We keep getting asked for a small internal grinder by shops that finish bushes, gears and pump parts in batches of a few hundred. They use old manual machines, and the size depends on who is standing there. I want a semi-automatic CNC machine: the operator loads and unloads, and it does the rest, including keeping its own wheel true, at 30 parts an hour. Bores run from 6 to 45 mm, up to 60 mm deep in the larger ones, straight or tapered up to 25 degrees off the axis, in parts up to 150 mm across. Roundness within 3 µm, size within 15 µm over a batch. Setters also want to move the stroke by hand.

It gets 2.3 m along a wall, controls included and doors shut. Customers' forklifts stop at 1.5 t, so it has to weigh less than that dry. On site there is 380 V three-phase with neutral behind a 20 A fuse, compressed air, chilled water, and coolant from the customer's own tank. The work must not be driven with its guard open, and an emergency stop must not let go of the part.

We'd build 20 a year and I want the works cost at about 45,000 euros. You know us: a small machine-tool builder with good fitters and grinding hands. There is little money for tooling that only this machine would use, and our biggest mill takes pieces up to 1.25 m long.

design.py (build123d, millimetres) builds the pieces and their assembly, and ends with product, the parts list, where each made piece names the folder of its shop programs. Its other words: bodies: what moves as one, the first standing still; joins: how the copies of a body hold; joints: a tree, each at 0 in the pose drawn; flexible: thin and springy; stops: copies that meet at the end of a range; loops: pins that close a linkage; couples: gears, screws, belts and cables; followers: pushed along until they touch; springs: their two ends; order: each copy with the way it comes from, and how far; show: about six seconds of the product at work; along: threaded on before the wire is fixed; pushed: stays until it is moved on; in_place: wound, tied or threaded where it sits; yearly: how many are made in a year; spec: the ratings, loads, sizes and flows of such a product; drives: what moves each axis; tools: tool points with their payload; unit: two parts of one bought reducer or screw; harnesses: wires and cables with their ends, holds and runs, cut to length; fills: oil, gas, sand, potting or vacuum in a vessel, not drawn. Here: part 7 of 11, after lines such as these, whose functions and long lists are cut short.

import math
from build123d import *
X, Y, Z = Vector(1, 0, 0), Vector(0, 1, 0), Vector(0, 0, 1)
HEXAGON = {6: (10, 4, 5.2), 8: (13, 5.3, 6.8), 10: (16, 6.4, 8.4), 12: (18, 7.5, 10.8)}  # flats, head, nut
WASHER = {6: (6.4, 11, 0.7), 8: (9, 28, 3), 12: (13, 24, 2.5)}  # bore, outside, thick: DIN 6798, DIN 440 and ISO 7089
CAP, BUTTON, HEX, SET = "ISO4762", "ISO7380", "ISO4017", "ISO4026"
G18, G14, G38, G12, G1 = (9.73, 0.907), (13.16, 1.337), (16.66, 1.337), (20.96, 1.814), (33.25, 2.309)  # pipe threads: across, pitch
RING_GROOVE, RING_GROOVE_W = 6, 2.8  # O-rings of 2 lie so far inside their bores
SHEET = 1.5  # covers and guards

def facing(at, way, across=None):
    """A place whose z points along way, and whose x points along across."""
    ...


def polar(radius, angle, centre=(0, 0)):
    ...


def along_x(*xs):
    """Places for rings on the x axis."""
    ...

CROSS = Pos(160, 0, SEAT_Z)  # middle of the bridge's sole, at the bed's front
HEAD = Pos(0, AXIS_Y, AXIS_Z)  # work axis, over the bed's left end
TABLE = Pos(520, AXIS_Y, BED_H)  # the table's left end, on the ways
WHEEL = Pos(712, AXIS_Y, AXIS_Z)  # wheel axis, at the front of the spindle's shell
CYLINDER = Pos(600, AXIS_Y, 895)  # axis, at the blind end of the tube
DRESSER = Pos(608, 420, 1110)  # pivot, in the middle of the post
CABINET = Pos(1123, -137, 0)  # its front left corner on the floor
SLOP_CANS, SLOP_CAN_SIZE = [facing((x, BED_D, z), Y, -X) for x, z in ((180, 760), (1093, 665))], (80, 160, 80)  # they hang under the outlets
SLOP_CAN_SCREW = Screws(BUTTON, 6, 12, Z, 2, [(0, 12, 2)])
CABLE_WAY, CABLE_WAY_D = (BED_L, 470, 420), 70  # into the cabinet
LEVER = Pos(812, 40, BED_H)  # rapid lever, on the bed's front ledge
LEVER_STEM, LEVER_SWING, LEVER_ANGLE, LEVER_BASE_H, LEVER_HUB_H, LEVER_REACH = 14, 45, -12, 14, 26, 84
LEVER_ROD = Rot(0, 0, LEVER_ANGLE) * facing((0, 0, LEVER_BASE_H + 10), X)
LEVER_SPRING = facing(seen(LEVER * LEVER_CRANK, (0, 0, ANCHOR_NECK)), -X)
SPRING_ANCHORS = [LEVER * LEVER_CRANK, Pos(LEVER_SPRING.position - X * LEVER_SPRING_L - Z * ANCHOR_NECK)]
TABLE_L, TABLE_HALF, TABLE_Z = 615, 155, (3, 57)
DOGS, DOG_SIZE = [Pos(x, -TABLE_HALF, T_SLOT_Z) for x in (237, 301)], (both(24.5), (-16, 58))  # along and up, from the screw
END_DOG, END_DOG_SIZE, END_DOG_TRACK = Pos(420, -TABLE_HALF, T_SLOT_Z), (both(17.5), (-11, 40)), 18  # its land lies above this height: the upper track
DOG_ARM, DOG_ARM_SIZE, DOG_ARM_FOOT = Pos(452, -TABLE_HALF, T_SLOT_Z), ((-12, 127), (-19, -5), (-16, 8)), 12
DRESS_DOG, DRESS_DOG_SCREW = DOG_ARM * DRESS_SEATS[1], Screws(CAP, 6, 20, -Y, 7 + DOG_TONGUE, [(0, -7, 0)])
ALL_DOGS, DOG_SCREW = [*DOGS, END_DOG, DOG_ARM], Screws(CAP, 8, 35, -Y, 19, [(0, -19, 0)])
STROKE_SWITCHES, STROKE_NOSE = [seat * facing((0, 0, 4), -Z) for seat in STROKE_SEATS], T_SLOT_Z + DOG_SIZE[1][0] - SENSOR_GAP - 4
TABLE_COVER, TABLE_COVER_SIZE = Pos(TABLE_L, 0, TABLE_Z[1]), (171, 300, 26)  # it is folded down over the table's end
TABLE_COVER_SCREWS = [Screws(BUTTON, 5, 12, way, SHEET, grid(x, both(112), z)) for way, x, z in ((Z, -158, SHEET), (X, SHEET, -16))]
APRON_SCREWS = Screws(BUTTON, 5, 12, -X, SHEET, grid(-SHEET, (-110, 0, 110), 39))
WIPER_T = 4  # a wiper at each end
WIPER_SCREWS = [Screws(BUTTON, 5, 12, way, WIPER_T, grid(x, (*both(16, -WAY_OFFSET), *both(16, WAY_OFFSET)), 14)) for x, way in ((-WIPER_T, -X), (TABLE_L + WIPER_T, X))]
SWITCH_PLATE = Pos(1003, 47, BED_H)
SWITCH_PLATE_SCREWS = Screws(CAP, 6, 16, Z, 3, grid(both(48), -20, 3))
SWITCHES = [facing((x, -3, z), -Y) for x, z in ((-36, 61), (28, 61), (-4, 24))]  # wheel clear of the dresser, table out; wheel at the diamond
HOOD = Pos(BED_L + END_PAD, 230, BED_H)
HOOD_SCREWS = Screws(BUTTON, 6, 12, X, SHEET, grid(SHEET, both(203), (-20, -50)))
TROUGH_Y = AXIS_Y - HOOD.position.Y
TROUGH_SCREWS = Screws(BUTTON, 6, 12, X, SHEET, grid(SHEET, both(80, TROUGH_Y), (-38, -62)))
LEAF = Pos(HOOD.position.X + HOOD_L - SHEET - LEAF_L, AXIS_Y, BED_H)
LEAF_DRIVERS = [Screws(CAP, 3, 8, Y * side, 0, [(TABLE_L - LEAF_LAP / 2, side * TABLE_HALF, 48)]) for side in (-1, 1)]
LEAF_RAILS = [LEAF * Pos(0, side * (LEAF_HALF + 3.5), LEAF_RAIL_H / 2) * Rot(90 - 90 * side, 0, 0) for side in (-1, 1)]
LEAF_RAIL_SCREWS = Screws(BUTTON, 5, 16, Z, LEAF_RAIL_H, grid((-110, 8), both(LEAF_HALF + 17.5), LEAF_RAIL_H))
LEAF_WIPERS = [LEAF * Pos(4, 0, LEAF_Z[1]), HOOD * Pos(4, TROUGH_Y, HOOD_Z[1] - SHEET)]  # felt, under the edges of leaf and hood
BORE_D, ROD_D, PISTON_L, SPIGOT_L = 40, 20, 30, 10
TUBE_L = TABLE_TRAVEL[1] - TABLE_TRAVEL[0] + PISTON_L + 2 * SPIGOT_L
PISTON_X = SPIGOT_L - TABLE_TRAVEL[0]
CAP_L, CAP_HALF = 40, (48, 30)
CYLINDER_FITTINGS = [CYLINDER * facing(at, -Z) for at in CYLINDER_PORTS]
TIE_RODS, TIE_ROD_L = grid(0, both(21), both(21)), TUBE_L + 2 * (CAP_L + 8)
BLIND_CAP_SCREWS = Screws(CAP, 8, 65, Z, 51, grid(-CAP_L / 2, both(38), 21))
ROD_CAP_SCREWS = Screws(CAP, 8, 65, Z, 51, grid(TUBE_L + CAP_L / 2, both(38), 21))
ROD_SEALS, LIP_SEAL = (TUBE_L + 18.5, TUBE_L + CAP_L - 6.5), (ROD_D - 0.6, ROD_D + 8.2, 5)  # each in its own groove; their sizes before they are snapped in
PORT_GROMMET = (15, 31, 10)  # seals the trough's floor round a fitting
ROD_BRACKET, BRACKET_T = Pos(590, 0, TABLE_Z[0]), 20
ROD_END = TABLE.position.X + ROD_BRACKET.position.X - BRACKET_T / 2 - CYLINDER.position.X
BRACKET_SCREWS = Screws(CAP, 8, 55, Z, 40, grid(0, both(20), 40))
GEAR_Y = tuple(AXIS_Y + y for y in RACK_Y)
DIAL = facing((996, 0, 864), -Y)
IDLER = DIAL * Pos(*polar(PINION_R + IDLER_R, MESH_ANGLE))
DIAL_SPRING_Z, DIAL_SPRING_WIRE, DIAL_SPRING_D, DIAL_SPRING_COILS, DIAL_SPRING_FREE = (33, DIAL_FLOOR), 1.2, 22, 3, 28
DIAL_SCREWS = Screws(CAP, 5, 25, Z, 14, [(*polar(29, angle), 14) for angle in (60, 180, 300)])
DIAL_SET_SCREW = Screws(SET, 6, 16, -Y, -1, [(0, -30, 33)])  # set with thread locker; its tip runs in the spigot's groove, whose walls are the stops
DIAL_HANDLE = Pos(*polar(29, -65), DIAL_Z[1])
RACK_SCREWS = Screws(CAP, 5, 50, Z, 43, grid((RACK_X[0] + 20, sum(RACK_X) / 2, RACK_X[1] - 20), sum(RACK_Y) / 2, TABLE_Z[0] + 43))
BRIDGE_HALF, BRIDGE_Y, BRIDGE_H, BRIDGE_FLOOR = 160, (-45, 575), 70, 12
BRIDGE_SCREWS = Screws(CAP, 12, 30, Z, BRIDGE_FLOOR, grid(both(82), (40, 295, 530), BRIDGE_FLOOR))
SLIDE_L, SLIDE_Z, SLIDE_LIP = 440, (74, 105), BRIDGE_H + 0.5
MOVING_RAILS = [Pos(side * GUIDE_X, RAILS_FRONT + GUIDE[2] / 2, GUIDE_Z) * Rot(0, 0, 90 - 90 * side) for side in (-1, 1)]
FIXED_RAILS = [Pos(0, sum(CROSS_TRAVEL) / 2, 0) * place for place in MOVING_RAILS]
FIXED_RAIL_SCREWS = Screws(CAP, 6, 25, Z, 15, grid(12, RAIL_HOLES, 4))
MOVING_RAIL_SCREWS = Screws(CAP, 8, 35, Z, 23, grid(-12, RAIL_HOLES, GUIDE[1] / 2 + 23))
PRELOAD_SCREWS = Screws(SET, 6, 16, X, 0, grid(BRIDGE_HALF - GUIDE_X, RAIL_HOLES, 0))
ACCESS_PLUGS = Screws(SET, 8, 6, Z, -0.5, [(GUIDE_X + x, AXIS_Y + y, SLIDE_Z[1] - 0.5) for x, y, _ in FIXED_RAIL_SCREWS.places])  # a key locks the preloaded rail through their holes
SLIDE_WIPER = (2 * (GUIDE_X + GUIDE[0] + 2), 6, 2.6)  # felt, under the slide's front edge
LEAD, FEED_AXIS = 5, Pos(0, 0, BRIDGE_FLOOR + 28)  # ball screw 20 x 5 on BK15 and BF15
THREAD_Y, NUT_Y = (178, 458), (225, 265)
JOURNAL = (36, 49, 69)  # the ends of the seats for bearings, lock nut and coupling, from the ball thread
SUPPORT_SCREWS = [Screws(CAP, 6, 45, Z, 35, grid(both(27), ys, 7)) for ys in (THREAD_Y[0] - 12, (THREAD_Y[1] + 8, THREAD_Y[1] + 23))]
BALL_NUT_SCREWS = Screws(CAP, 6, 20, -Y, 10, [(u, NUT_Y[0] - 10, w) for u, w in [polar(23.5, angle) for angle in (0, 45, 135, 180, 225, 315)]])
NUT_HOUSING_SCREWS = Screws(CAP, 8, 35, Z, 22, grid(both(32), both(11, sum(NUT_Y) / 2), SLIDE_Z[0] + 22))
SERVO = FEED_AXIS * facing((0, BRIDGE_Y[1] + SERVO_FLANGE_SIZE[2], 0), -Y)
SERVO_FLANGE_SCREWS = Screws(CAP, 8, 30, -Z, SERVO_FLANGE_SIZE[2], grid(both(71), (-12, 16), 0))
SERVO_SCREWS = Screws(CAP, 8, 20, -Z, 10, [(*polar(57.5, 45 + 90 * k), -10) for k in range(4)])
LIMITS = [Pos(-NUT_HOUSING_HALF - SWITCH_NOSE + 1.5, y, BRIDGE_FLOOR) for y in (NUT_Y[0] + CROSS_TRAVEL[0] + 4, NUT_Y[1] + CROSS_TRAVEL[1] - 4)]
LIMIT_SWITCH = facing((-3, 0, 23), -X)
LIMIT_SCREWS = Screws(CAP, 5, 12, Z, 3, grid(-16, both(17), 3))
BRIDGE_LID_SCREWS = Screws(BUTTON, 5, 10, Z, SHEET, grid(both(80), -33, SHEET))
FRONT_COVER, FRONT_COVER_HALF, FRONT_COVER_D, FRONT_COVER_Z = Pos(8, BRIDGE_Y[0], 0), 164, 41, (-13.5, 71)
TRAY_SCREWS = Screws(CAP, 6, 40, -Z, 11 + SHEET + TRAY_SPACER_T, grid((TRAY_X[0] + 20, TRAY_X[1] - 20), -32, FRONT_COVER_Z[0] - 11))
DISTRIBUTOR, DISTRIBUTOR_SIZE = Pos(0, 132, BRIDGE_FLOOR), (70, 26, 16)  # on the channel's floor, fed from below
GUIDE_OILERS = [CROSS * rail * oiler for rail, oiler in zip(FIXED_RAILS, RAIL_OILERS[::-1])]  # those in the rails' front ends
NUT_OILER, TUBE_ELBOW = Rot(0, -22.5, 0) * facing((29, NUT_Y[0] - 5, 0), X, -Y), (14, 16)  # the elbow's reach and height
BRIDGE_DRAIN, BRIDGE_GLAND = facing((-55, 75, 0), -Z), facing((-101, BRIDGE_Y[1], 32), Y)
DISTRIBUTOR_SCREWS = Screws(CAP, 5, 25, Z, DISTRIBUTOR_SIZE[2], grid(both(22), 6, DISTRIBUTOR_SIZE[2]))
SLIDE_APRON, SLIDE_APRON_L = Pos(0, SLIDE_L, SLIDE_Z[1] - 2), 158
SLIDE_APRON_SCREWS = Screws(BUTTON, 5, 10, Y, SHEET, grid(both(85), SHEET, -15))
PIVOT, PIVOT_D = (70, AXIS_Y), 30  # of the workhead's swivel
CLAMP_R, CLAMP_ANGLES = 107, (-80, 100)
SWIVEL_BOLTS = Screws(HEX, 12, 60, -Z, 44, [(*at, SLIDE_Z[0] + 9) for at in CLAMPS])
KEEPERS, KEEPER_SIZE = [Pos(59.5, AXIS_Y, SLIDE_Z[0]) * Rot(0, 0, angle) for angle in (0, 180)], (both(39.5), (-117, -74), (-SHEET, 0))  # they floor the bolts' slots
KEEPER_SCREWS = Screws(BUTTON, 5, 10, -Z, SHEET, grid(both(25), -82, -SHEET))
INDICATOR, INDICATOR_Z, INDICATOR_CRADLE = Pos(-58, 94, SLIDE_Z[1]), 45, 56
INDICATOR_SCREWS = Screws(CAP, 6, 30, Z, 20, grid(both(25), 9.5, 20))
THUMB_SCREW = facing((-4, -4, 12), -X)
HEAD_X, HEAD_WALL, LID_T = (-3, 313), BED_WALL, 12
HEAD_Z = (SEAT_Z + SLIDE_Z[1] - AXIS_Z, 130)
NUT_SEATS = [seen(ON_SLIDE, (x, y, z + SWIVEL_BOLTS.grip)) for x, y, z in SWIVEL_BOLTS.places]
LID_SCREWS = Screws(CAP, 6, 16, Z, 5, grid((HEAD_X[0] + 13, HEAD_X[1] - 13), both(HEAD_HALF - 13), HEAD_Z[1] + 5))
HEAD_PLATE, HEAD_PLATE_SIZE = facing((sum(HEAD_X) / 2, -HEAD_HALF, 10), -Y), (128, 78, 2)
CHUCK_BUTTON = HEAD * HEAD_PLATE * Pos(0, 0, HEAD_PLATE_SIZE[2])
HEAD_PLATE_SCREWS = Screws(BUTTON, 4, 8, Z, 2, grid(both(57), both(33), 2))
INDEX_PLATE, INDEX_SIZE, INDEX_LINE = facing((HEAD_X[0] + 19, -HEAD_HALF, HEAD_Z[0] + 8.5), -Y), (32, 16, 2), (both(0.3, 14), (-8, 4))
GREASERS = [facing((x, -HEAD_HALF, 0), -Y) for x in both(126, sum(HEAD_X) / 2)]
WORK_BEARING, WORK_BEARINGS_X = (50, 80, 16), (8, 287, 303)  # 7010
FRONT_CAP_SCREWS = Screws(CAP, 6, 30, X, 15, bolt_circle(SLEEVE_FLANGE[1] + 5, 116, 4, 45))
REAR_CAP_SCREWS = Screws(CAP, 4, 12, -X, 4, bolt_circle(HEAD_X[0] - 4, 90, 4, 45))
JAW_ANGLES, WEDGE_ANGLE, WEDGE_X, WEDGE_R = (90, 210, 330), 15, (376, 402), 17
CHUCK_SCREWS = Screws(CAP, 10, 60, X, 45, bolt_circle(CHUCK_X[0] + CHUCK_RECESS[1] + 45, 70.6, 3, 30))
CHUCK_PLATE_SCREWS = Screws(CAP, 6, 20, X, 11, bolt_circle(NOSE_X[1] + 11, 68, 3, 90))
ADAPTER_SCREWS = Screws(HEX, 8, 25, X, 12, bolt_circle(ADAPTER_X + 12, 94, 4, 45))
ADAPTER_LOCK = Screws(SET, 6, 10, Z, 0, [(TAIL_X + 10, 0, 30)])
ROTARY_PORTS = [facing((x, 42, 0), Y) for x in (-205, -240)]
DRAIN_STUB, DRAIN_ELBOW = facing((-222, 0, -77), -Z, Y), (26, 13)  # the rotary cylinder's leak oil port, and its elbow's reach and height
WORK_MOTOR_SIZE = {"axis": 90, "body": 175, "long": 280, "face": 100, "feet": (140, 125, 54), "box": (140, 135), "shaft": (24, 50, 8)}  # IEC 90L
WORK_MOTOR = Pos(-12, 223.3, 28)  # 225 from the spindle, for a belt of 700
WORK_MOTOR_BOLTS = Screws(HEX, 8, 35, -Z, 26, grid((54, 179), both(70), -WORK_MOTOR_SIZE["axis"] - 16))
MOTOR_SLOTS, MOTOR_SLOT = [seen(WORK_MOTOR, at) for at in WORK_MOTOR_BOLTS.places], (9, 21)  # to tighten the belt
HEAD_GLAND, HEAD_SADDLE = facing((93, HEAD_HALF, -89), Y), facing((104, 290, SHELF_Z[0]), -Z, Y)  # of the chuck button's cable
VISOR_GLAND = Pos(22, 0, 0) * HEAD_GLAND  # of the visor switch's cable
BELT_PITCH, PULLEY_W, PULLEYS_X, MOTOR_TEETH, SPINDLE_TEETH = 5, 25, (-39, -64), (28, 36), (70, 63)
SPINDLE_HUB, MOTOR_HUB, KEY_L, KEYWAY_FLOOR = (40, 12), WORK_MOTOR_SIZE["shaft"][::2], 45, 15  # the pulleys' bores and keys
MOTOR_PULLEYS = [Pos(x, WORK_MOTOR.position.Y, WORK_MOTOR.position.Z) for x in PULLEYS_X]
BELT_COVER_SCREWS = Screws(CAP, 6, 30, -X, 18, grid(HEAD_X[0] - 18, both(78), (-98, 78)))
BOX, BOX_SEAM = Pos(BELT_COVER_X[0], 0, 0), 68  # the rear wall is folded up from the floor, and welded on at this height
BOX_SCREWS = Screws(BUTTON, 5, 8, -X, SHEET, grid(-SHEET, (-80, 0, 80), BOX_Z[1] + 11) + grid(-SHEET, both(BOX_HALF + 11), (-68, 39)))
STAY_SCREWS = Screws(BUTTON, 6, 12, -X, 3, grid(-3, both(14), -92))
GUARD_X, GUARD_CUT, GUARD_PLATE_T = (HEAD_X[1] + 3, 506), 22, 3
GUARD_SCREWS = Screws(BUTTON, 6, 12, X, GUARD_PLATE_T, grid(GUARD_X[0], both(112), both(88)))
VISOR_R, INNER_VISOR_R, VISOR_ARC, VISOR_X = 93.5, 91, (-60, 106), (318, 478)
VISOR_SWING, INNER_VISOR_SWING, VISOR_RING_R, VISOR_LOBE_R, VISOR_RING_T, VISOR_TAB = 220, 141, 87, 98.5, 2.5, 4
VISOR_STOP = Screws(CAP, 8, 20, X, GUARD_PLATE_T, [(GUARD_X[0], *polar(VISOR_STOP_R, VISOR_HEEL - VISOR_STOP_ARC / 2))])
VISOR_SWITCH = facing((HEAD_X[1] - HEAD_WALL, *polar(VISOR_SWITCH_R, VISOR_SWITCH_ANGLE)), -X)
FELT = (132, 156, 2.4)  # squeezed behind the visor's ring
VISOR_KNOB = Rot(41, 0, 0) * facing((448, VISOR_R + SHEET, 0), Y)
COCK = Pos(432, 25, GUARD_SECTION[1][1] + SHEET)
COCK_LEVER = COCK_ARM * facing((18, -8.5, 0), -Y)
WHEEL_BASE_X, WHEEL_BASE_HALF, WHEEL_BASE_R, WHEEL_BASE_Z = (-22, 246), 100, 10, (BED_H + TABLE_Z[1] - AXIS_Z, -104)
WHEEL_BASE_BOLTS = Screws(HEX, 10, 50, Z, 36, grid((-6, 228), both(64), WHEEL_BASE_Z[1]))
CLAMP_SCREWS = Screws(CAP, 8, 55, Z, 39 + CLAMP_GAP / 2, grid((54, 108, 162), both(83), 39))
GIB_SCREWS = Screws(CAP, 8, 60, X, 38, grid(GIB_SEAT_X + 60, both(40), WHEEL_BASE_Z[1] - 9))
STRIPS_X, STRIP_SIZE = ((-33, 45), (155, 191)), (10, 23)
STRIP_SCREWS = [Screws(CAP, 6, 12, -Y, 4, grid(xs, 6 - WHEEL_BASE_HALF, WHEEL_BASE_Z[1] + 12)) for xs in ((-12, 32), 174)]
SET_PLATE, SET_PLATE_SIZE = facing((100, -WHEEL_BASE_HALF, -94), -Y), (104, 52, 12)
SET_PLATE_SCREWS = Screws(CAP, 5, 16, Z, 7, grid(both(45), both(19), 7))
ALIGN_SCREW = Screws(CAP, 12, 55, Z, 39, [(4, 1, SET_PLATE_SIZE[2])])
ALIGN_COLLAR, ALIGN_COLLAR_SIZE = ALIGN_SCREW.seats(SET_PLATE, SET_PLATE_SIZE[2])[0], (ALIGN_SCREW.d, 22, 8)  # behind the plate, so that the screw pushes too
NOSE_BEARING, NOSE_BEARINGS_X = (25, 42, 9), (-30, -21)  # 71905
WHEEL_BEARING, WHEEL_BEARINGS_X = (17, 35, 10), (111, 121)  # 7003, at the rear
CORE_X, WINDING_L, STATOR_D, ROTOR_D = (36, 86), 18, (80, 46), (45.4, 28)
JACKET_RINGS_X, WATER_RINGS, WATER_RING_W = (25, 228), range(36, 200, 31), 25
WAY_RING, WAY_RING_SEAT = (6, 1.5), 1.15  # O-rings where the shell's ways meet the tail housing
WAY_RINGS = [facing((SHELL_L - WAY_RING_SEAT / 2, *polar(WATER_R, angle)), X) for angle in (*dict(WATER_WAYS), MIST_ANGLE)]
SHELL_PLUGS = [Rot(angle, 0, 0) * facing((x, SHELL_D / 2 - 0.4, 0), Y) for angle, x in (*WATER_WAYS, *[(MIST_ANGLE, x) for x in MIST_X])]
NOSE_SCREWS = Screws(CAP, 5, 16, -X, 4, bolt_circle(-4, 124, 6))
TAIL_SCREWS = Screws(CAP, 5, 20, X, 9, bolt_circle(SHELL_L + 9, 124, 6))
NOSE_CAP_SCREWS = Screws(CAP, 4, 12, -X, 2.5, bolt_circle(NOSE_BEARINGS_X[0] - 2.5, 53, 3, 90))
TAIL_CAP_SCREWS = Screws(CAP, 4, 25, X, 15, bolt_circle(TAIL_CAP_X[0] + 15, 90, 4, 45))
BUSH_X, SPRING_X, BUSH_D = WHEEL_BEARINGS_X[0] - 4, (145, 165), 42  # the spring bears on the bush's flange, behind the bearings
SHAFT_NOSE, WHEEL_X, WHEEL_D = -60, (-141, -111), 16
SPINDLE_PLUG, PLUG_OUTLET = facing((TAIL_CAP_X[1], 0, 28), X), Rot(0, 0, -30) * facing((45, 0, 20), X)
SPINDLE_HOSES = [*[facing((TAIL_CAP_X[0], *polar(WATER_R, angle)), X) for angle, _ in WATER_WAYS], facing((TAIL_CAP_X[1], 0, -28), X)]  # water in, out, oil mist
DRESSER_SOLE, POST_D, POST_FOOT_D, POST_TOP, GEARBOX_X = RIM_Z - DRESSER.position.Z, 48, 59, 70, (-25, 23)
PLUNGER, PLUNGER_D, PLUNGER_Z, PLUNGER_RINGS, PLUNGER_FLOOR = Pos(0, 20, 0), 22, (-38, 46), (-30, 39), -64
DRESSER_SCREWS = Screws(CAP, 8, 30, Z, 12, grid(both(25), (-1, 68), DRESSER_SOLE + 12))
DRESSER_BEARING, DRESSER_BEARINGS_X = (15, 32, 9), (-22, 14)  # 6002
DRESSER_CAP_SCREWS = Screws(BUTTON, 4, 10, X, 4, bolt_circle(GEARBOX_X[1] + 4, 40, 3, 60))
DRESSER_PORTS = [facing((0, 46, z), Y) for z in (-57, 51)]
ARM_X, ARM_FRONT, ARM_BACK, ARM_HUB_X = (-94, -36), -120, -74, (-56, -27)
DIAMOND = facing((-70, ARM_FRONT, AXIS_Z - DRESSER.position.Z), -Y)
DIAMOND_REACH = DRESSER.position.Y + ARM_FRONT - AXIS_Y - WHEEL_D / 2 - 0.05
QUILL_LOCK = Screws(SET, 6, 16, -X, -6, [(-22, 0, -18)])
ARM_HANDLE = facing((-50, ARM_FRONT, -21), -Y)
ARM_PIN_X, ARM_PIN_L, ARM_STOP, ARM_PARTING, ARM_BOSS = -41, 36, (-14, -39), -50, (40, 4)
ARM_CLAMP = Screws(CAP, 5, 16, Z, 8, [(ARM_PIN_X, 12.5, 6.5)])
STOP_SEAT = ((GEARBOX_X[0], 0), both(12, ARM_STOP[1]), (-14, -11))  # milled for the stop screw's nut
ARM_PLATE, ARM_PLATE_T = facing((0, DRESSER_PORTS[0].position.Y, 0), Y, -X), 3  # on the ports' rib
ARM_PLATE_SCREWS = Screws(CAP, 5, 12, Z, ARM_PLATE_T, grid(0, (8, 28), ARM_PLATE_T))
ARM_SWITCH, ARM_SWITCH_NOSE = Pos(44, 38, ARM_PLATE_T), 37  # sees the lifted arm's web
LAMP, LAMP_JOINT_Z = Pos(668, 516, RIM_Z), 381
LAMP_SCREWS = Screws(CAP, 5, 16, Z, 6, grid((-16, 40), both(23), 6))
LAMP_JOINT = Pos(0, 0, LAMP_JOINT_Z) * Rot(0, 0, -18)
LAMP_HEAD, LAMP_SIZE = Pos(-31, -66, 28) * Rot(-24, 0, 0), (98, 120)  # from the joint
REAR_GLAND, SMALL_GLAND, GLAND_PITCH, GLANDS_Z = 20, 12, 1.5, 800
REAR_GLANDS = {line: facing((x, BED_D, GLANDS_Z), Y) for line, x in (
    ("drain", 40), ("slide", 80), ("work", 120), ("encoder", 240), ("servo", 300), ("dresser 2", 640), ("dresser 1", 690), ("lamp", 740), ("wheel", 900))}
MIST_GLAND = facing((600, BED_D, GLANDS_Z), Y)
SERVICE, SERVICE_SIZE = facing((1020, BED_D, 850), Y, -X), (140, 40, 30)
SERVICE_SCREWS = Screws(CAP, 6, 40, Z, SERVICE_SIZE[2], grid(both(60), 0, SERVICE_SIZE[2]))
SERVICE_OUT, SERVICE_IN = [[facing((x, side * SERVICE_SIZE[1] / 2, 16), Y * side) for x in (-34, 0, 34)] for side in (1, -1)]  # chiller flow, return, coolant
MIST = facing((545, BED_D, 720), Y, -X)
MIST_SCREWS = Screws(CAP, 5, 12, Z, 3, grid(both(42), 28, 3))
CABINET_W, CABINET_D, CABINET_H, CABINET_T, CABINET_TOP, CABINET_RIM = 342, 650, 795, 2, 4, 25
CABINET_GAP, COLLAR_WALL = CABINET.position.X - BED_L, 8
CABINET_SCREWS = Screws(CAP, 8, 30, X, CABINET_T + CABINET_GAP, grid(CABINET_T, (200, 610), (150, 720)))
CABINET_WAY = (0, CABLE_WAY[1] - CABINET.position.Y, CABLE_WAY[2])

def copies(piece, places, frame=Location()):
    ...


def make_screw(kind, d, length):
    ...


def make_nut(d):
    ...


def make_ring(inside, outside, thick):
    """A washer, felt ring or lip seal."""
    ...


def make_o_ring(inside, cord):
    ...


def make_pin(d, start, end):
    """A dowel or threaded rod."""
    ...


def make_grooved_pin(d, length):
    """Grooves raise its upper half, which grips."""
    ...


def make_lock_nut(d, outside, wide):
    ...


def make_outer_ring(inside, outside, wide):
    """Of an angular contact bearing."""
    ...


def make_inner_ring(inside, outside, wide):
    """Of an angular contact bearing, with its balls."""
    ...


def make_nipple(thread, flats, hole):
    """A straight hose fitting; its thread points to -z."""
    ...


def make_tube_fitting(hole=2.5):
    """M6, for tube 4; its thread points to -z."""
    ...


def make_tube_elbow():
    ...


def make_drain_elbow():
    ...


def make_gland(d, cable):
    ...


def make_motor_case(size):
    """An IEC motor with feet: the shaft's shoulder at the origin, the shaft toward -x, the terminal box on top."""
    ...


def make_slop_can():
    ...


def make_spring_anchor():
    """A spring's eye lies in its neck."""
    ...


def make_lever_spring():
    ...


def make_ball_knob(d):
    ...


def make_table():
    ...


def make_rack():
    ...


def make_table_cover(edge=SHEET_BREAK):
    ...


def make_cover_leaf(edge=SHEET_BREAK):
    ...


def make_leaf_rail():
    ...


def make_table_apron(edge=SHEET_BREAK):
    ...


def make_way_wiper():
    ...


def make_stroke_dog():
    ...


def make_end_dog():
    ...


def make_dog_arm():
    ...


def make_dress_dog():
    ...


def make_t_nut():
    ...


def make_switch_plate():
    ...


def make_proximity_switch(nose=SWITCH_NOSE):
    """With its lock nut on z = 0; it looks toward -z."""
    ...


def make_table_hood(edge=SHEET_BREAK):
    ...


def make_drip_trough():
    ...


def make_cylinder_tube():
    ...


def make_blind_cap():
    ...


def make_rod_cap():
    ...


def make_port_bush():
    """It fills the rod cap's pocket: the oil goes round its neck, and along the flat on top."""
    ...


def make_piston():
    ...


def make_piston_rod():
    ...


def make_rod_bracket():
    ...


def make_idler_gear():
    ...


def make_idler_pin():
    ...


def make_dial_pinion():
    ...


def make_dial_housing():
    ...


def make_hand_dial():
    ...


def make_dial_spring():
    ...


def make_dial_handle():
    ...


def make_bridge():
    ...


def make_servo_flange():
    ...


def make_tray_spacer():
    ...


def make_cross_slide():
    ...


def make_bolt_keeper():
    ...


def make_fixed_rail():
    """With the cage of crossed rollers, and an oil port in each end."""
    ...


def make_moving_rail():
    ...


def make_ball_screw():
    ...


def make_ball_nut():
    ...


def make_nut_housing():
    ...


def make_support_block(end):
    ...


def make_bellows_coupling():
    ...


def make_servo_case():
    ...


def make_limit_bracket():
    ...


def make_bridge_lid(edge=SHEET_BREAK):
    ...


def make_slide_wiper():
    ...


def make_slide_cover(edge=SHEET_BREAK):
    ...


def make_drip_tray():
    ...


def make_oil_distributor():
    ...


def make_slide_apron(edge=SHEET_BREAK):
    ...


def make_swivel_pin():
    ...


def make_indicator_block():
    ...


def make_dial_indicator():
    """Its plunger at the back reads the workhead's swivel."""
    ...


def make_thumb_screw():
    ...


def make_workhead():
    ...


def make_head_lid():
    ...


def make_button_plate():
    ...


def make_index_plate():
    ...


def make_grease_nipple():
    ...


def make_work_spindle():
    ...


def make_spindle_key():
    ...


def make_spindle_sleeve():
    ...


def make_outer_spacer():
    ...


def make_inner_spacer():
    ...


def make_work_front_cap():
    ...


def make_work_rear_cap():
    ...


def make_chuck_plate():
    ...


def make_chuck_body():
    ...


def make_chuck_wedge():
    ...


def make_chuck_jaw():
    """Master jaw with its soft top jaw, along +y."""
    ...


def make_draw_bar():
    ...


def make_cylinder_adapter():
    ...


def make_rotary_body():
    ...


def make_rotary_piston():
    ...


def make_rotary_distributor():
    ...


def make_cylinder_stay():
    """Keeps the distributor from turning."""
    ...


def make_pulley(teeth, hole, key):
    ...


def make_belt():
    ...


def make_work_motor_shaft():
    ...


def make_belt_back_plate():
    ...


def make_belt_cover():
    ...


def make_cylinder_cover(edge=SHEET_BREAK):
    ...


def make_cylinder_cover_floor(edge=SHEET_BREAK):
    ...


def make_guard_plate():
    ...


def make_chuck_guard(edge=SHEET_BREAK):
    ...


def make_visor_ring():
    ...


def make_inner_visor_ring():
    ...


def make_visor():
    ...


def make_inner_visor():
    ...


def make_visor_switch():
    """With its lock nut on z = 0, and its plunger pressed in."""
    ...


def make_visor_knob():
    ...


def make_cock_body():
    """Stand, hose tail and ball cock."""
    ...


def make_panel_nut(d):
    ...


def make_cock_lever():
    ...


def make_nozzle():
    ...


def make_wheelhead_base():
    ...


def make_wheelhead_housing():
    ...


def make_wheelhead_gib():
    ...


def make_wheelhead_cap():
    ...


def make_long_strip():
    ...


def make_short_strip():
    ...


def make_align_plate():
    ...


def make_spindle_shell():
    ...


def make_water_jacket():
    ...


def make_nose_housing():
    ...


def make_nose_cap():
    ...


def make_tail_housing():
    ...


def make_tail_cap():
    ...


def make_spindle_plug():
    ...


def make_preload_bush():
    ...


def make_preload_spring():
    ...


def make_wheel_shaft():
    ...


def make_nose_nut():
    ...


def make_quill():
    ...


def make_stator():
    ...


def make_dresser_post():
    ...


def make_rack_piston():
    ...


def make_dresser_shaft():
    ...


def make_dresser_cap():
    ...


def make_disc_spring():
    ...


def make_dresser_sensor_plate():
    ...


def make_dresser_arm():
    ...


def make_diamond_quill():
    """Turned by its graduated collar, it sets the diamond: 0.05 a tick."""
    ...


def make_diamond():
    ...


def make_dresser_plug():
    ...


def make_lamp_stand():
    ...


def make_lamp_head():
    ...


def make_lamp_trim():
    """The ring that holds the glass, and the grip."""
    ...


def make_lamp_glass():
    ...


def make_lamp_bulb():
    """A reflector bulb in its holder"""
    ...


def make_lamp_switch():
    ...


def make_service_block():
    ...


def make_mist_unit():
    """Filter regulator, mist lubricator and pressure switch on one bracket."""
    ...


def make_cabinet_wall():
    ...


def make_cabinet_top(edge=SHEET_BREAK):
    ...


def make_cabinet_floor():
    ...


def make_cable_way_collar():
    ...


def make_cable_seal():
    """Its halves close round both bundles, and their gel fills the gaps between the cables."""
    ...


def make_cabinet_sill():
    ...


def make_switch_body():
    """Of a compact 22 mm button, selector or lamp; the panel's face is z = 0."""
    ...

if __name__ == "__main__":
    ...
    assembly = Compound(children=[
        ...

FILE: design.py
        LEVER * LEVER_ROD * Pos(0, 0, LEVER_REACH) * make_ball_knob(25),  # Lever ball-1
        *copies(make_spring_anchor(), SPRING_ANCHORS),  # Spring anchor
        LEVER_SPRING * make_lever_spring(),  # Lever spring-1
        CYLINDER * make_cylinder_tube(),  # Cylinder tube-1
        CYLINDER * make_blind_cap(),  # Cylinder blind cap-1
        CYLINDER * Pos(TUBE_L, 0, 0) * make_rod_cap(),  # Cylinder rod cap-1
        CYLINDER * Pos(TUBE_L, 0, 0) * make_port_bush(),  # Port bush-1
        *copies(make_o_ring(36, 2), along_x(RING_GROOVE, TUBE_L - RING_GROOVE), CYLINDER),  # Cap O-ring
        CYLINDER * facing((ROD_SEALS[0], 0, 0), X) * make_ring(*LIP_SEAL),  # Rod seal-1
        CYLINDER * facing((ROD_SEALS[1], 0, 0), X) * make_ring(*LIP_SEAL),  # Rod wiper-1
        *copies(make_pin(6, -TIE_ROD_L, 0), [facing(((TUBE_L + TIE_ROD_L) / 2, y, z), X) for _, y, z in TIE_RODS], CYLINDER),  # Tie rod
        *copies(make_nut(6), [facing((TUBE_L / 2 + side * (TUBE_L / 2 + CAP_L), y, z), X * side) for side in (-1, 1) for _, y, z in TIE_RODS], CYLINDER),  # Nut M6
        *copies(make_nipple(G14, 19, 7), [*CYLINDER_FITTINGS, *[HEAD * port for port in ROTARY_PORTS]]),  # Hydraulic fitting
        *copies(make_ring(*PORT_GROMMET), [place * Pos(0, 0, 9) for place in CYLINDER_FITTINGS]),  # Port grommet
        *BLIND_CAP_SCREWS.copies(CYLINDER),  # Cylinder cap screw
        *ROD_CAP_SCREWS.copies(CYLINDER),  # Cylinder cap screw
        TABLE * make_table(),  # Table-1
        CYLINDER * Pos(PISTON_X, 0, 0) * make_piston(),  # Piston-1
        CYLINDER * facing((PISTON_X + PISTON_L / 2, 0, 0), X) * make_o_ring(34.5, 3),  # Piston O-ring-1
        CYLINDER * Pos(PISTON_X, 0, 0) * make_piston_rod(),  # Piston rod-1
        TABLE * ROD_BRACKET * make_rod_bracket(),  # Rod bracket-1
        *BRACKET_SCREWS.copies(TABLE * ROD_BRACKET),  # Cap screw M8x55
        CYLINDER * facing((ROD_END + BRACKET_T, 0, 0), X) * make_nut(12),  # Nut M12
        TABLE * make_rack(),  # Table rack-1
        *RACK_SCREWS.copies(TABLE),  # Cap screw M5x50
        TABLE * TABLE_COVER * make_table_cover(),  # Table cover-1
        *TABLE_COVER_SCREWS[0].copies(TABLE * TABLE_COVER),  # Button screw M5x12
        *TABLE_COVER_SCREWS[1].copies(TABLE * TABLE_COVER),  # Button screw M5x12
        TABLE * make_table_apron(),  # Table apron-1
        *APRON_SCREWS.copies(TABLE),  # Button screw M5x12
        *copies(make_way_wiper(), [Pos(x, 0, 0) for x in (-WIPER_T, TABLE_L)], TABLE),  # Way wiper
        *WIPER_SCREWS[0].copies(TABLE),  # Button screw M5x12
        *WIPER_SCREWS[1].copies(TABLE),  # Button screw M5x12
        *copies(make_stroke_dog(), DOGS, TABLE),  # Stroke dog
        TABLE * END_DOG * make_end_dog(),  # End dog-1
        TABLE * DOG_ARM * make_dog_arm(),  # Dog arm-1
        TABLE * DRESS_DOG * make_dress_dog(),  # Dress dog-1
        *DRESS_DOG_SCREW.copies(TABLE * DRESS_DOG),  # Cap screw M6x20
        *copies(make_t_nut(), ALL_DOGS, TABLE),  # Dog T-nut
        *DOG_SCREW.copies(*[TABLE * place for place in ALL_DOGS]),  # Cap screw M8x35
        *copies(make_proximity_switch(STROKE_NOSE), STROKE_SWITCHES),  # Stroke sensor
        SWITCH_PLATE * make_switch_plate(),  # Switch plate-1
        *SWITCH_PLATE_SCREWS.copies(SWITCH_PLATE),  # Cap screw M6x16
        *copies(make_proximity_switch(), SWITCHES, SWITCH_PLATE),  # Table sensor
        *copies(make_leaf_rail(), LEAF_RAILS),  # Leaf rail
        *LEAF_RAIL_SCREWS.copies(LEAF),  # Button screw M5x16
        LEAF * make_cover_leaf(),  # Cover leaf-1
        *copies(LEAF_DRIVERS[0].piece(), [seat for screws in LEAF_DRIVERS for seat in screws.seats(TABLE)]),  # Leaf drive screw
        HOOD * make_table_hood(),  # Table hood-1
        *HOOD_SCREWS.copies(HOOD),  # Button screw M6x12
        HOOD * Pos(0, TROUGH_Y, 0) * make_drip_trough(),  # Drip trough-1
        *TROUGH_SCREWS.copies(HOOD),  # Button screw M6x12
        IDLER * Pos(0, 0, -GEAR_Y[1]) * make_idler_gear(),  # Idler gear-1
        IDLER * make_idler_pin(),  # Idler pin-1
        DIAL * make_dial_housing(),  # Dial housing-1
        *DIAL_SCREWS.copies(DIAL),  # Cap screw M5x25
        DIAL * make_dial_pinion(),  # Dial pinion-1
        DIAL * make_hand_dial(),  # Hand dial-1
        DIAL * Pos(0, 0, DIAL_SPRING_Z[0]) * make_dial_spring(),  # Dial spring-1
        *DIAL_SET_SCREW.copies(DIAL),  # Set screw M6x16
        DIAL * DIAL_HANDLE * make_dial_handle(),  # Dial handle-1
        CROSS * make_bridge(),  # Bridge-1
        *BRIDGE_SCREWS.copies(CROSS),  # Bridge screw
        CROSS * SERVO * make_servo_flange(),  # Servo flange-1
        *SERVO_FLANGE_SCREWS.copies(CROSS * SERVO),  # Cap screw M8x30
        CROSS * make_cross_slide(),  # Cross slide-1
        *ACCESS_PLUGS.copies(CROSS),  # Set screw M8x6
        CROSS * Pos(0, SLIDE_WIPER[1] / 2 + 1, SLIDE_Z[0] - SLIDE_WIPER[2]) * make_slide_wiper(),  # Slide wiper
        *copies(make_slide_wiper(), [place * Pos(0, 0, -SLIDE_WIPER[2]) * Rot(0, 0, 90) for place in LEAF_WIPERS]),  # Slide wiper
        *copies(make_fixed_rail(), FIXED_RAILS, CROSS),  # Roller guide rail
        *copies(make_moving_rail(), MOVING_RAILS, CROSS),  # Roller guide carriage
        *copies(make_tube_fitting(), GUIDE_OILERS),  # Oil tube fitting
        *FIXED_RAIL_SCREWS.copies(*[CROSS * rail for rail in FIXED_RAILS]),  # Cap screw M6x25
        *MOVING_RAIL_SCREWS.copies(*[CROSS * rail for rail in MOVING_RAILS]),  # Cap screw M8x35
        *PRELOAD_SCREWS.copies(CROSS * FIXED_RAILS[1]),  # Set screw M6x16
        CROSS * FEED_AXIS * make_ball_screw(),  # Ball screw-1
        CROSS * FEED_AXIS * make_ball_nut(),  # Ball nut-1
        *BALL_NUT_SCREWS.copies(CROSS * FEED_AXIS),  # Cap screw M6x20
        CROSS * FEED_AXIS * NUT_OILER * make_tube_elbow(),  # Nut oil elbow-1
        CROSS * FEED_AXIS * Pos(0, NUT_Y[0], 0) * make_nut_housing(),  # Nut housing-1
        *NUT_HOUSING_SCREWS.copies(CROSS),  # Cap screw M8x35
        CROSS * FEED_AXIS * make_support_block(0),  # Free support housing-1
        CROSS * FEED_AXIS * facing((0, THREAD_Y[0], 0), -Y) * make_ring(15, 22, 11),  # Free support inner ring-1
        CROSS * FEED_AXIS * make_support_block(1),  # Fixed support housing-1
        CROSS * FEED_AXIS * facing((0, THREAD_Y[1], 0), Y) * make_ring(15, 22, JOURNAL[0]),  # Fixed support inner ring-1
        *SUPPORT_SCREWS[0].copies(CROSS * FEED_AXIS),  # Support screw
        *SUPPORT_SCREWS[1].copies(CROSS * FEED_AXIS),  # Support screw
        CROSS * FEED_AXIS * facing((0, THREAD_Y[1] + JOURNAL[0], 0), Y) * make_lock_nut(15, 25, 8),  # Feed lock nut-1
        CROSS * FEED_AXIS * Pos(0, THREAD_Y[1] + JOURNAL[1], 0) * make_bellows_coupling(),  # Feed coupling-1
        CROSS * SERVO * make_servo_case(),  # Feed servo case-1
        CROSS * SERVO * make_pin(19, -100, 45),  # Feed servo shaft-1
        *SERVO_SCREWS.copies(CROSS * SERVO),  # Cap screw M8x20
        *copies(make_limit_bracket(), LIMITS, CROSS),  # Limit bracket
        *LIMIT_SCREWS.copies(*[CROSS * place for place in LIMITS]),  # Cap screw M5x12
        *copies(make_proximity_switch(), [place * LIMIT_SWITCH for place in LIMITS], CROSS),  # Feed limit sensor
        CROSS * Pos(0, 0, BRIDGE_H) * make_bridge_lid(),  # Bridge lid-1
        *BRIDGE_LID_SCREWS.copies(CROSS * Pos(0, 0, BRIDGE_H)),  # Button screw M5x10
        CROSS * FRONT_COVER * make_slide_cover(),  # Slide cover-1
        CROSS * make_tray_spacer(),  # Tray spacer-1
        CROSS * Pos(0, 0, FRONT_COVER_Z[0]) * make_drip_tray(),  # Drip tray-1
        *TRAY_SCREWS.copies(CROSS),  # Cap screw M6x40
        CROSS * DISTRIBUTOR * make_oil_distributor(),  # Oil distributor-1
        *DISTRIBUTOR_SCREWS.copies(CROSS * DISTRIBUTOR),  # Cap screw M5x25
        CROSS * BRIDGE_GLAND * make_gland(16, 8),  # Bridge gland-1
        CROSS * SLIDE_APRON * make_slide_apron(),  # Slide apron-1
        *SLIDE_APRON_SCREWS.copies(CROSS * SLIDE_APRON),  # Button screw M5x10

        *copies(make_bolt_keeper(), KEEPERS, CROSS),  # Bolt keeper
        *KEEPER_SCREWS.copies(*[CROSS * place for place in KEEPERS]),  # Button screw M5x10
        CROSS * Pos(*PIVOT, SLIDE_Z[1]) * make_swivel_pin(),  # Swivel pin-1
        CROSS * INDICATOR * make_indicator_block(),  # Indicator block-1
        *INDICATOR_SCREWS.copies(CROSS * INDICATOR),  # Cap screw M6x30
        CROSS * INDICATOR * make_dial_indicator(),  # Dial indicator-1
        CROSS * INDICATOR * THUMB_SCREW * make_thumb_screw(),  # Indicator thumb screw-1
        HEAD * make_workhead(),  # Workhead-1
        *copies(SWIVEL_BOLTS.piece(), [facing(at, -Z, polar(1, angle + 90)) for at, angle in zip(SWIVEL_BOLTS.places, CLAMP_ANGLES)], CROSS),  # Swivel bolt
        *copies(make_ring(*WASHER[12]), [Pos(*at) for at in NUT_SEATS], HEAD),  # Swivel washer
        *copies(make_nut(12), [Pos(x, y, z + WASHER[12][2]) for x, y, z in NUT_SEATS], HEAD),  # Nut M12
        HEAD * Pos(0, 0, HEAD_Z[1]) * make_head_lid(),  # Workhead lid-1
        *LID_SCREWS.copies(HEAD),  # Cap screw M6x16
        HEAD * HEAD_PLATE * make_button_plate(),  # Button plate-1
        *HEAD_PLATE_SCREWS.copies(HEAD * HEAD_PLATE),  # Button screw M4x8
        CHUCK_BUTTON * make_switch_body(),  # Chuck button-1
        HEAD * INDEX_PLATE * make_index_plate(),  # Index plate-1
        *copies(make_grease_nipple(), GREASERS, HEAD),  # Grease nipple
        HEAD * make_spindle_sleeve(),  # Spindle sleeve-1
        HEAD * make_work_spindle(),  # Work spindle-1
        *copies(make_outer_ring(*WORK_BEARING), along_x(*WORK_BEARINGS_X), HEAD),  # Work bearing outer ring
        *copies(make_inner_ring(*WORK_BEARING), along_x(*WORK_BEARINGS_X), HEAD),  # Work bearing inner ring
        HEAD * make_outer_spacer(),  # Outer spacer-1
        HEAD * make_inner_spacer(),  # Inner spacer-1
        HEAD * facing((WORK_BEARINGS_X[0], 0, 0), -X) * make_lock_nut(WORK_BEARING[0], 68, 14),  # Work lock nut-1
        HEAD * make_work_front_cap(),  # Work front cap-1
        *FRONT_CAP_SCREWS.copies(HEAD),  # Cap screw M6x30
        HEAD * make_work_rear_cap(),  # Work rear cap-1
        *REAR_CAP_SCREWS.copies(HEAD),  # Cap screw M4x12
        HEAD * make_chuck_plate(),  # Chuck plate-1
        *CHUCK_PLATE_SCREWS.copies(HEAD),  # Cap screw M6x20
        HEAD * make_chuck_body(),  # Chuck body-1
        HEAD * make_chuck_wedge(),  # Chuck wedge-1
        *copies(make_chuck_jaw(), [Rot(angle, 0, 0) for angle in JAW_ANGLES], HEAD),  # Chuck jaw
        *CHUCK_SCREWS.copies(HEAD),  # Chuck screw
        HEAD * make_draw_bar(),  # Draw bar-1
        HEAD * make_cylinder_adapter(),  # Cylinder adapter-1
        *ADAPTER_SCREWS.copies(HEAD),  # Cylinder adapter screw
        *ADAPTER_LOCK.copies(HEAD),  # Cylinder adapter lock
        HEAD * make_rotary_body(),  # Rotary cylinder body-1
        HEAD * make_rotary_piston(),  # Rotary cylinder piston-1
        HEAD * make_rotary_distributor(),  # Rotary cylinder distributor-1
        HEAD * DRAIN_STUB * make_drain_elbow(),  # Drain elbow-1
        HEAD * BOX * make_cylinder_stay(),  # Cylinder stay-1
        *STAY_SCREWS.copies(HEAD * BOX),  # Button screw M6x12
        HEAD * Pos(PULLEYS_X[0], 0, KEYWAY_FLOOR) * make_spindle_key(),  # Spindle key-1
        HEAD * Pos(PULLEYS_X[0], 0, 0) * make_pulley(SPINDLE_TEETH[0], *SPINDLE_HUB),  # Spindle pulley slow-1
        HEAD * Pos(PULLEYS_X[1], 0, 0) * make_pulley(SPINDLE_TEETH[1], *SPINDLE_HUB),  # Spindle pulley fast-1
        HEAD * WORK_MOTOR * make_motor_case(WORK_MOTOR_SIZE),  # Work motor case-1
        HEAD * WORK_MOTOR * make_work_motor_shaft(),  # Work motor shaft-1
        *WORK_MOTOR_BOLTS.copies(HEAD * WORK_MOTOR),  # Work motor bolt
        *copies(make_nut(8), [Pos(x, y, z + WORK_MOTOR_BOLTS.grip) for x, y, z in MOTOR_SLOTS], HEAD),  # Work motor nut
        HEAD * MOTOR_PULLEYS[0] * make_pulley(MOTOR_TEETH[0], *MOTOR_HUB),  # Motor pulley slow-1
        HEAD * MOTOR_PULLEYS[1] * make_pulley(MOTOR_TEETH[1], *MOTOR_HUB),  # Motor pulley fast-1
        HEAD * MOTOR_PULLEYS[1] * facing((0, 0, 0), -X) * make_ring(*WASHER[8]),  # Pulley washer-1
        HEAD * MOTOR_PULLEYS[1] * facing((-WASHER[8][2], 0, 0), -X) * make_screw(HEX, 8, 20),  # Hexagon bolt M8x20
        HEAD * Pos(PULLEYS_X[0] + PULLEY_W / 2, 0, 0) * make_belt(),  # Work belt-1
        HEAD * make_belt_back_plate(),  # Belt back plate-1
        HEAD * make_belt_cover(),  # Belt cover-1
        *BELT_COVER_SCREWS.copies(HEAD),  # Cap screw M6x30
        HEAD * BOX * make_cylinder_cover(),  # Cylinder cover-1
        HEAD * BOX * make_cylinder_cover_floor(),  # Cylinder cover floor-1
        *BOX_SCREWS.copies(HEAD * BOX),  # Cylinder cover screw
        HEAD * Pos(HEAD_X[1], 0, 0) * make_guard_plate(),  # Guard plate-1
        *GUARD_SCREWS.copies(HEAD),  # Button screw M6x12
        HEAD * Pos(GUARD_X[0], 0, 0) * make_chuck_guard(),  # Chuck guard-1
        HEAD * facing((GUARD_X[0], 0, 0), X) * make_ring(*FELT),  # Visor felt-1
        HEAD * Pos(VISOR_X[0], 0, 0) * make_visor_ring(),  # Visor ring-1
        HEAD * Pos(VISOR_X[0], 0, 0) * make_visor(),  # Visor-1
        HEAD * VISOR_KNOB * make_visor_knob(),  # Visor knob-1
        HEAD * Pos(VISOR_X[0] + VISOR_RING_T, 0, 0) * make_inner_visor_ring(),  # Inner visor ring-1
        HEAD * Pos(VISOR_X[0], 0, 0) * make_inner_visor(),  # Inner visor-1
        *VISOR_STOP.copies(HEAD),  # Cap screw M8x20
        HEAD * VISOR_SWITCH * make_visor_switch(),  # Visor switch-1
        HEAD * COCK * make_cock_body(),  # Coolant cock-1
        HEAD * COCK * Pos(0, 0, -SHEET - 3) * make_panel_nut(10),  # Coolant cock nut-1
        HEAD * COCK * COCK_LEVER * make_cock_lever(),  # Coolant cock lever-1
        HEAD * make_nozzle(),  # Coolant nozzle-1
        WHEEL * make_wheelhead_base(),  # Wheelhead base-1
        *WHEEL_BASE_BOLTS.copies(WHEEL),  # Wheelhead base bolt
        WHEEL * make_wheelhead_housing(),  # Wheelhead housing-1
        WHEEL * make_wheelhead_gib(),  # Wheelhead gib-1
        *GIB_SCREWS.copies(WHEEL),  # Gib screw
        WHEEL * make_wheelhead_cap(),  # Wheelhead cap-1
        *CLAMP_SCREWS.copies(WHEEL),  # Cap screw M8x55
        WHEEL * Pos(STRIPS_X[0][0], -WHEEL_BASE_HALF, WHEEL_BASE_Z[1]) * make_long_strip(),  # Long stop strip-1
        WHEEL * Pos(STRIPS_X[1][0], -WHEEL_BASE_HALF, WHEEL_BASE_Z[1]) * make_short_strip(),  # Short stop strip-1
        *STRIP_SCREWS[0].copies(WHEEL),  # Cap screw M6x12
        *STRIP_SCREWS[1].copies(WHEEL),  # Cap screw M6x12
        WHEEL * SET_PLATE * make_align_plate(),  # Align plate-1
        *SET_PLATE_SCREWS.copies(WHEEL * SET_PLATE),  # Cap screw M5x16
        *ALIGN_SCREW.copies(WHEEL * SET_PLATE),  # Align screw
        WHEEL * ALIGN_COLLAR * Rot(180, 0, 0) * make_lock_nut(*ALIGN_COLLAR_SIZE),  # Align collar-1
        WHEEL * make_spindle_shell(),  # Spindle shell-1
        *copies(make_screw(SET, 8, 6), SHELL_PLUGS, WHEEL),  # Shell plug
        *copies(make_o_ring(*WAY_RING), WAY_RINGS, WHEEL),  # Shell O-ring
        WHEEL * make_water_jacket(),  # Water jacket-1
        *copies(make_o_ring(104.5, 3), along_x(*JACKET_RINGS_X), WHEEL),  # Jacket O-ring
        WHEEL * make_stator(),  # Wheel motor stator-1
        WHEEL * facing((CORE_X[0], 0, 0), X) * make_ring(*ROTOR_D[::-1], CORE_X[1] - CORE_X[0]),  # Wheel motor rotor-1
        WHEEL * make_wheel_shaft(),  # Wheel shaft-1
        *copies(make_outer_ring(*NOSE_BEARING), along_x(*NOSE_BEARINGS_X), WHEEL),  # Nose bearing outer ring
        *copies(make_inner_ring(*NOSE_BEARING), along_x(*NOSE_BEARINGS_X), WHEEL),  # Nose bearing inner ring
        *copies(make_outer_ring(*WHEEL_BEARING), along_x(*WHEEL_BEARINGS_X), WHEEL),  # Wheel bearing outer ring
        *copies(make_inner_ring(*WHEEL_BEARING), along_x(*WHEEL_BEARINGS_X), WHEEL),  # Wheel bearing inner ring
        WHEEL * make_nose_housing(),  # Nose housing-1
        *NOSE_SCREWS.copies(WHEEL),  # Cap screw M5x16
        WHEEL * make_nose_cap(),  # Nose cap-1
        *NOSE_CAP_SCREWS.copies(WHEEL),  # Cap screw M4x12
        WHEEL * make_nose_nut(),  # Nose nut-1
        WHEEL * make_tail_housing(),  # Tail housing-1
        *TAIL_SCREWS.copies(WHEEL),  # Tail housing screw
        WHEEL * make_preload_bush(),  # Preload bush-1
        WHEEL * facing((SPRING_X[0], 0, 0), X) * make_preload_spring(),  # Preload spring-1
        WHEEL * facing((WHEEL_BEARINGS_X[1] + WHEEL_BEARING[2], 0, 0), X) * make_lock_nut(WHEEL_BEARING[0], 28, 10),  # Wheel lock nut-1
        WHEEL * make_tail_cap(),  # Tail cap-1
        *TAIL_CAP_SCREWS.copies(WHEEL),  # Tail cap screw
        WHEEL * SPINDLE_PLUG * make_spindle_plug(),  # Spindle plug-1
        *copies(make_nipple(G18, 14, 5), SPINDLE_HOSES, WHEEL),  # Spindle fitting
        WHEEL * make_quill(),  # Quill-1
        WHEEL * facing((WHEEL_X[0], 0, 0), X) * make_ring(6, WHEEL_D, WHEEL_X[1] - WHEEL_X[0]),  # Grinding wheel-1
        DRESSER * make_dresser_post(),  # Dresser post-1
        *DRESSER_SCREWS.copies(DRESSER),  # Cap screw M8x30
        DRESSER * PLUNGER * make_rack_piston(),  # Dresser rack piston-1
        DRESSER * PLUNGER * Pos(0, 0, PLUNGER_RINGS[0]) * make_o_ring(18.4, 2),  # Dresser O-ring-1
        DRESSER * PLUNGER * Pos(0, 0, PLUNGER_RINGS[1]) * make_o_ring(20, 2),  # Dresser head O-ring-1
        DRESSER * PLUNGER * Pos(0, 0, POST_TOP) * make_dresser_plug(),  # Dresser plug-1
        *copies(make_nipple(G18, 14, 4), DRESSER_PORTS, DRESSER),  # Dresser fitting
        DRESSER * make_dresser_shaft(),  # Dresser shaft-1
        *copies(make_outer_ring(*DRESSER_BEARING), along_x(*DRESSER_BEARINGS_X), DRESSER),  # Dresser bearing outer ring
        *copies(make_inner_ring(*DRESSER_BEARING), along_x(*DRESSER_BEARINGS_X), DRESSER),  # Dresser bearing inner ring
        DRESSER * Pos(GEARBOX_X[1], 0, 0) * make_disc_spring(),  # Dresser disc spring-1
        DRESSER * Pos(GEARBOX_X[1], 0, 0) * make_dresser_cap(),  # Dresser cap-1
        *DRESSER_CAP_SCREWS.copies(DRESSER),  # Button screw M4x10
        DRESSER * make_dresser_arm(),  # Dresser arm-1
        *ARM_CLAMP.copies(DRESSER),  # Cap screw M5x16
        DRESSER * Pos(ARM_PIN_X, 0, -ARM_PIN_L / 2) * make_grooved_pin(5, ARM_PIN_L),  # Arm cross pin-1
        DRESSER * facing((ARM_HUB_X[1] + ARM_PIN_L / 2, ARM_STOP[1], 0), -X) * make_grooved_pin(8, ARM_PIN_L),  # Arm stop pin-1
        DRESSER * Pos(*ARM_STOP, -4 - HEXAGON[6][1]) * make_screw(HEX, 6, 16),  # Dresser stop screw-1
        DRESSER * Pos(*ARM_STOP, STOP_SEAT[2][0]) * make_nut(6),  # Nut M6
        DRESSER * DIAMOND * make_diamond_quill(),  # Diamond quill-1
        *QUILL_LOCK.copies(DRESSER * DIAMOND),  # Diamond quill lock
        DRESSER * DIAMOND * Pos(0, 0, DIAMOND_REACH) * make_diamond(),  # Diamond-1
        DRESSER * ARM_HANDLE * Pos(0, 0, 27) * make_pin(8, -40, 0),  # Arm handle stud-1
        DRESSER * ARM_HANDLE * Pos(0, 0, 15) * make_ball_knob(32),  # Arm ball-1
        DRESSER * ARM_PLATE * make_dresser_sensor_plate(),  # Dresser sensor plate-1
        *ARM_PLATE_SCREWS.copies(DRESSER * ARM_PLATE),  # Cap screw M5x12
        DRESSER * ARM_PLATE * ARM_SWITCH * make_proximity_switch(ARM_SWITCH_NOSE),  # Dresser sensor-1
        LAMP * make_lamp_stand(),  # Lamp stand-1
        LAMP * LAMP_JOINT * make_lamp_head(),  # Lamp head-1
        LAMP * LAMP_JOINT * LAMP_HEAD * make_lamp_trim(),  # Lamp trim-1
        LAMP * LAMP_JOINT * LAMP_HEAD * make_lamp_glass(),  # Lamp glass-1
        LAMP * LAMP_JOINT * LAMP_HEAD * make_lamp_bulb(),  # Lamp bulb-1
        LAMP * LAMP_JOINT * LAMP_HEAD * make_lamp_switch(),  # Lamp switch-1
        *LAMP_SCREWS.copies(LAMP),  # Cap screw M5x16
        *copies(make_gland(REAR_GLAND, 10.6), REAR_GLANDS.values()),  # Rear gland
        *copies(make_gland(SMALL_GLAND, 4.6), [HEAD * HEAD_GLAND, MIST_GLAND, HEAD * VISOR_GLAND]),  # Small gland
        SERVICE * make_service_block(),  # Service block-1
        *SERVICE_SCREWS.copies(SERVICE),  # Cap screw M6x40
        *copies(make_nipple(G14, 17, 7), SERVICE_OUT, SERVICE),  # Service fitting
        *copies(make_nipple(G14, 22, 7), SERVICE_IN, SERVICE),  # Service coupler
        MIST * make_mist_unit(),  # Oil mist unit-1
        *MIST_SCREWS.copies(MIST),  # Cap screw M5x12
        *copies(make_slop_can(), SLOP_CANS),  # Slop can
        *SLOP_CAN_SCREW.copies(*SLOP_CANS),  # Button screw M6x12
        CABINET * make_cabinet_wall(),  # Cabinet wall-1
        CABINET * Pos(0, 0, CABINET_H - CABINET_TOP) * make_cabinet_top(),  # Cabinet top-1
        CABINET * Pos(CABINET_W / 2, CABINET_D / 2) * make_cabinet_floor(),  # Cabinet floor-1
        *copies(make_cabinet_sill(), [CABINET * facing((CABINET_W - CABINET_T, CABINET_D / 2, z), X) for z in (CABINET_RIM / 2, CABINET_H - CABINET_TOP - CABINET_RIM / 2)]),  # Cabinet sill
        *copies(make_ring(9, 25, CABINET_GAP), CABINET_SCREWS.seats(CABINET, CABINET_SCREWS.grip)),  # Cabinet spacer
        *CABINET_SCREWS.copies(CABINET),  # Cap screw M8x30
        CABINET * facing(CABINET_WAY, -X) * make_cable_way_collar(),  # Cable way collar-1
        Pos(*CABLE_WAY) * make_cable_seal(),  # Cable way seal-1
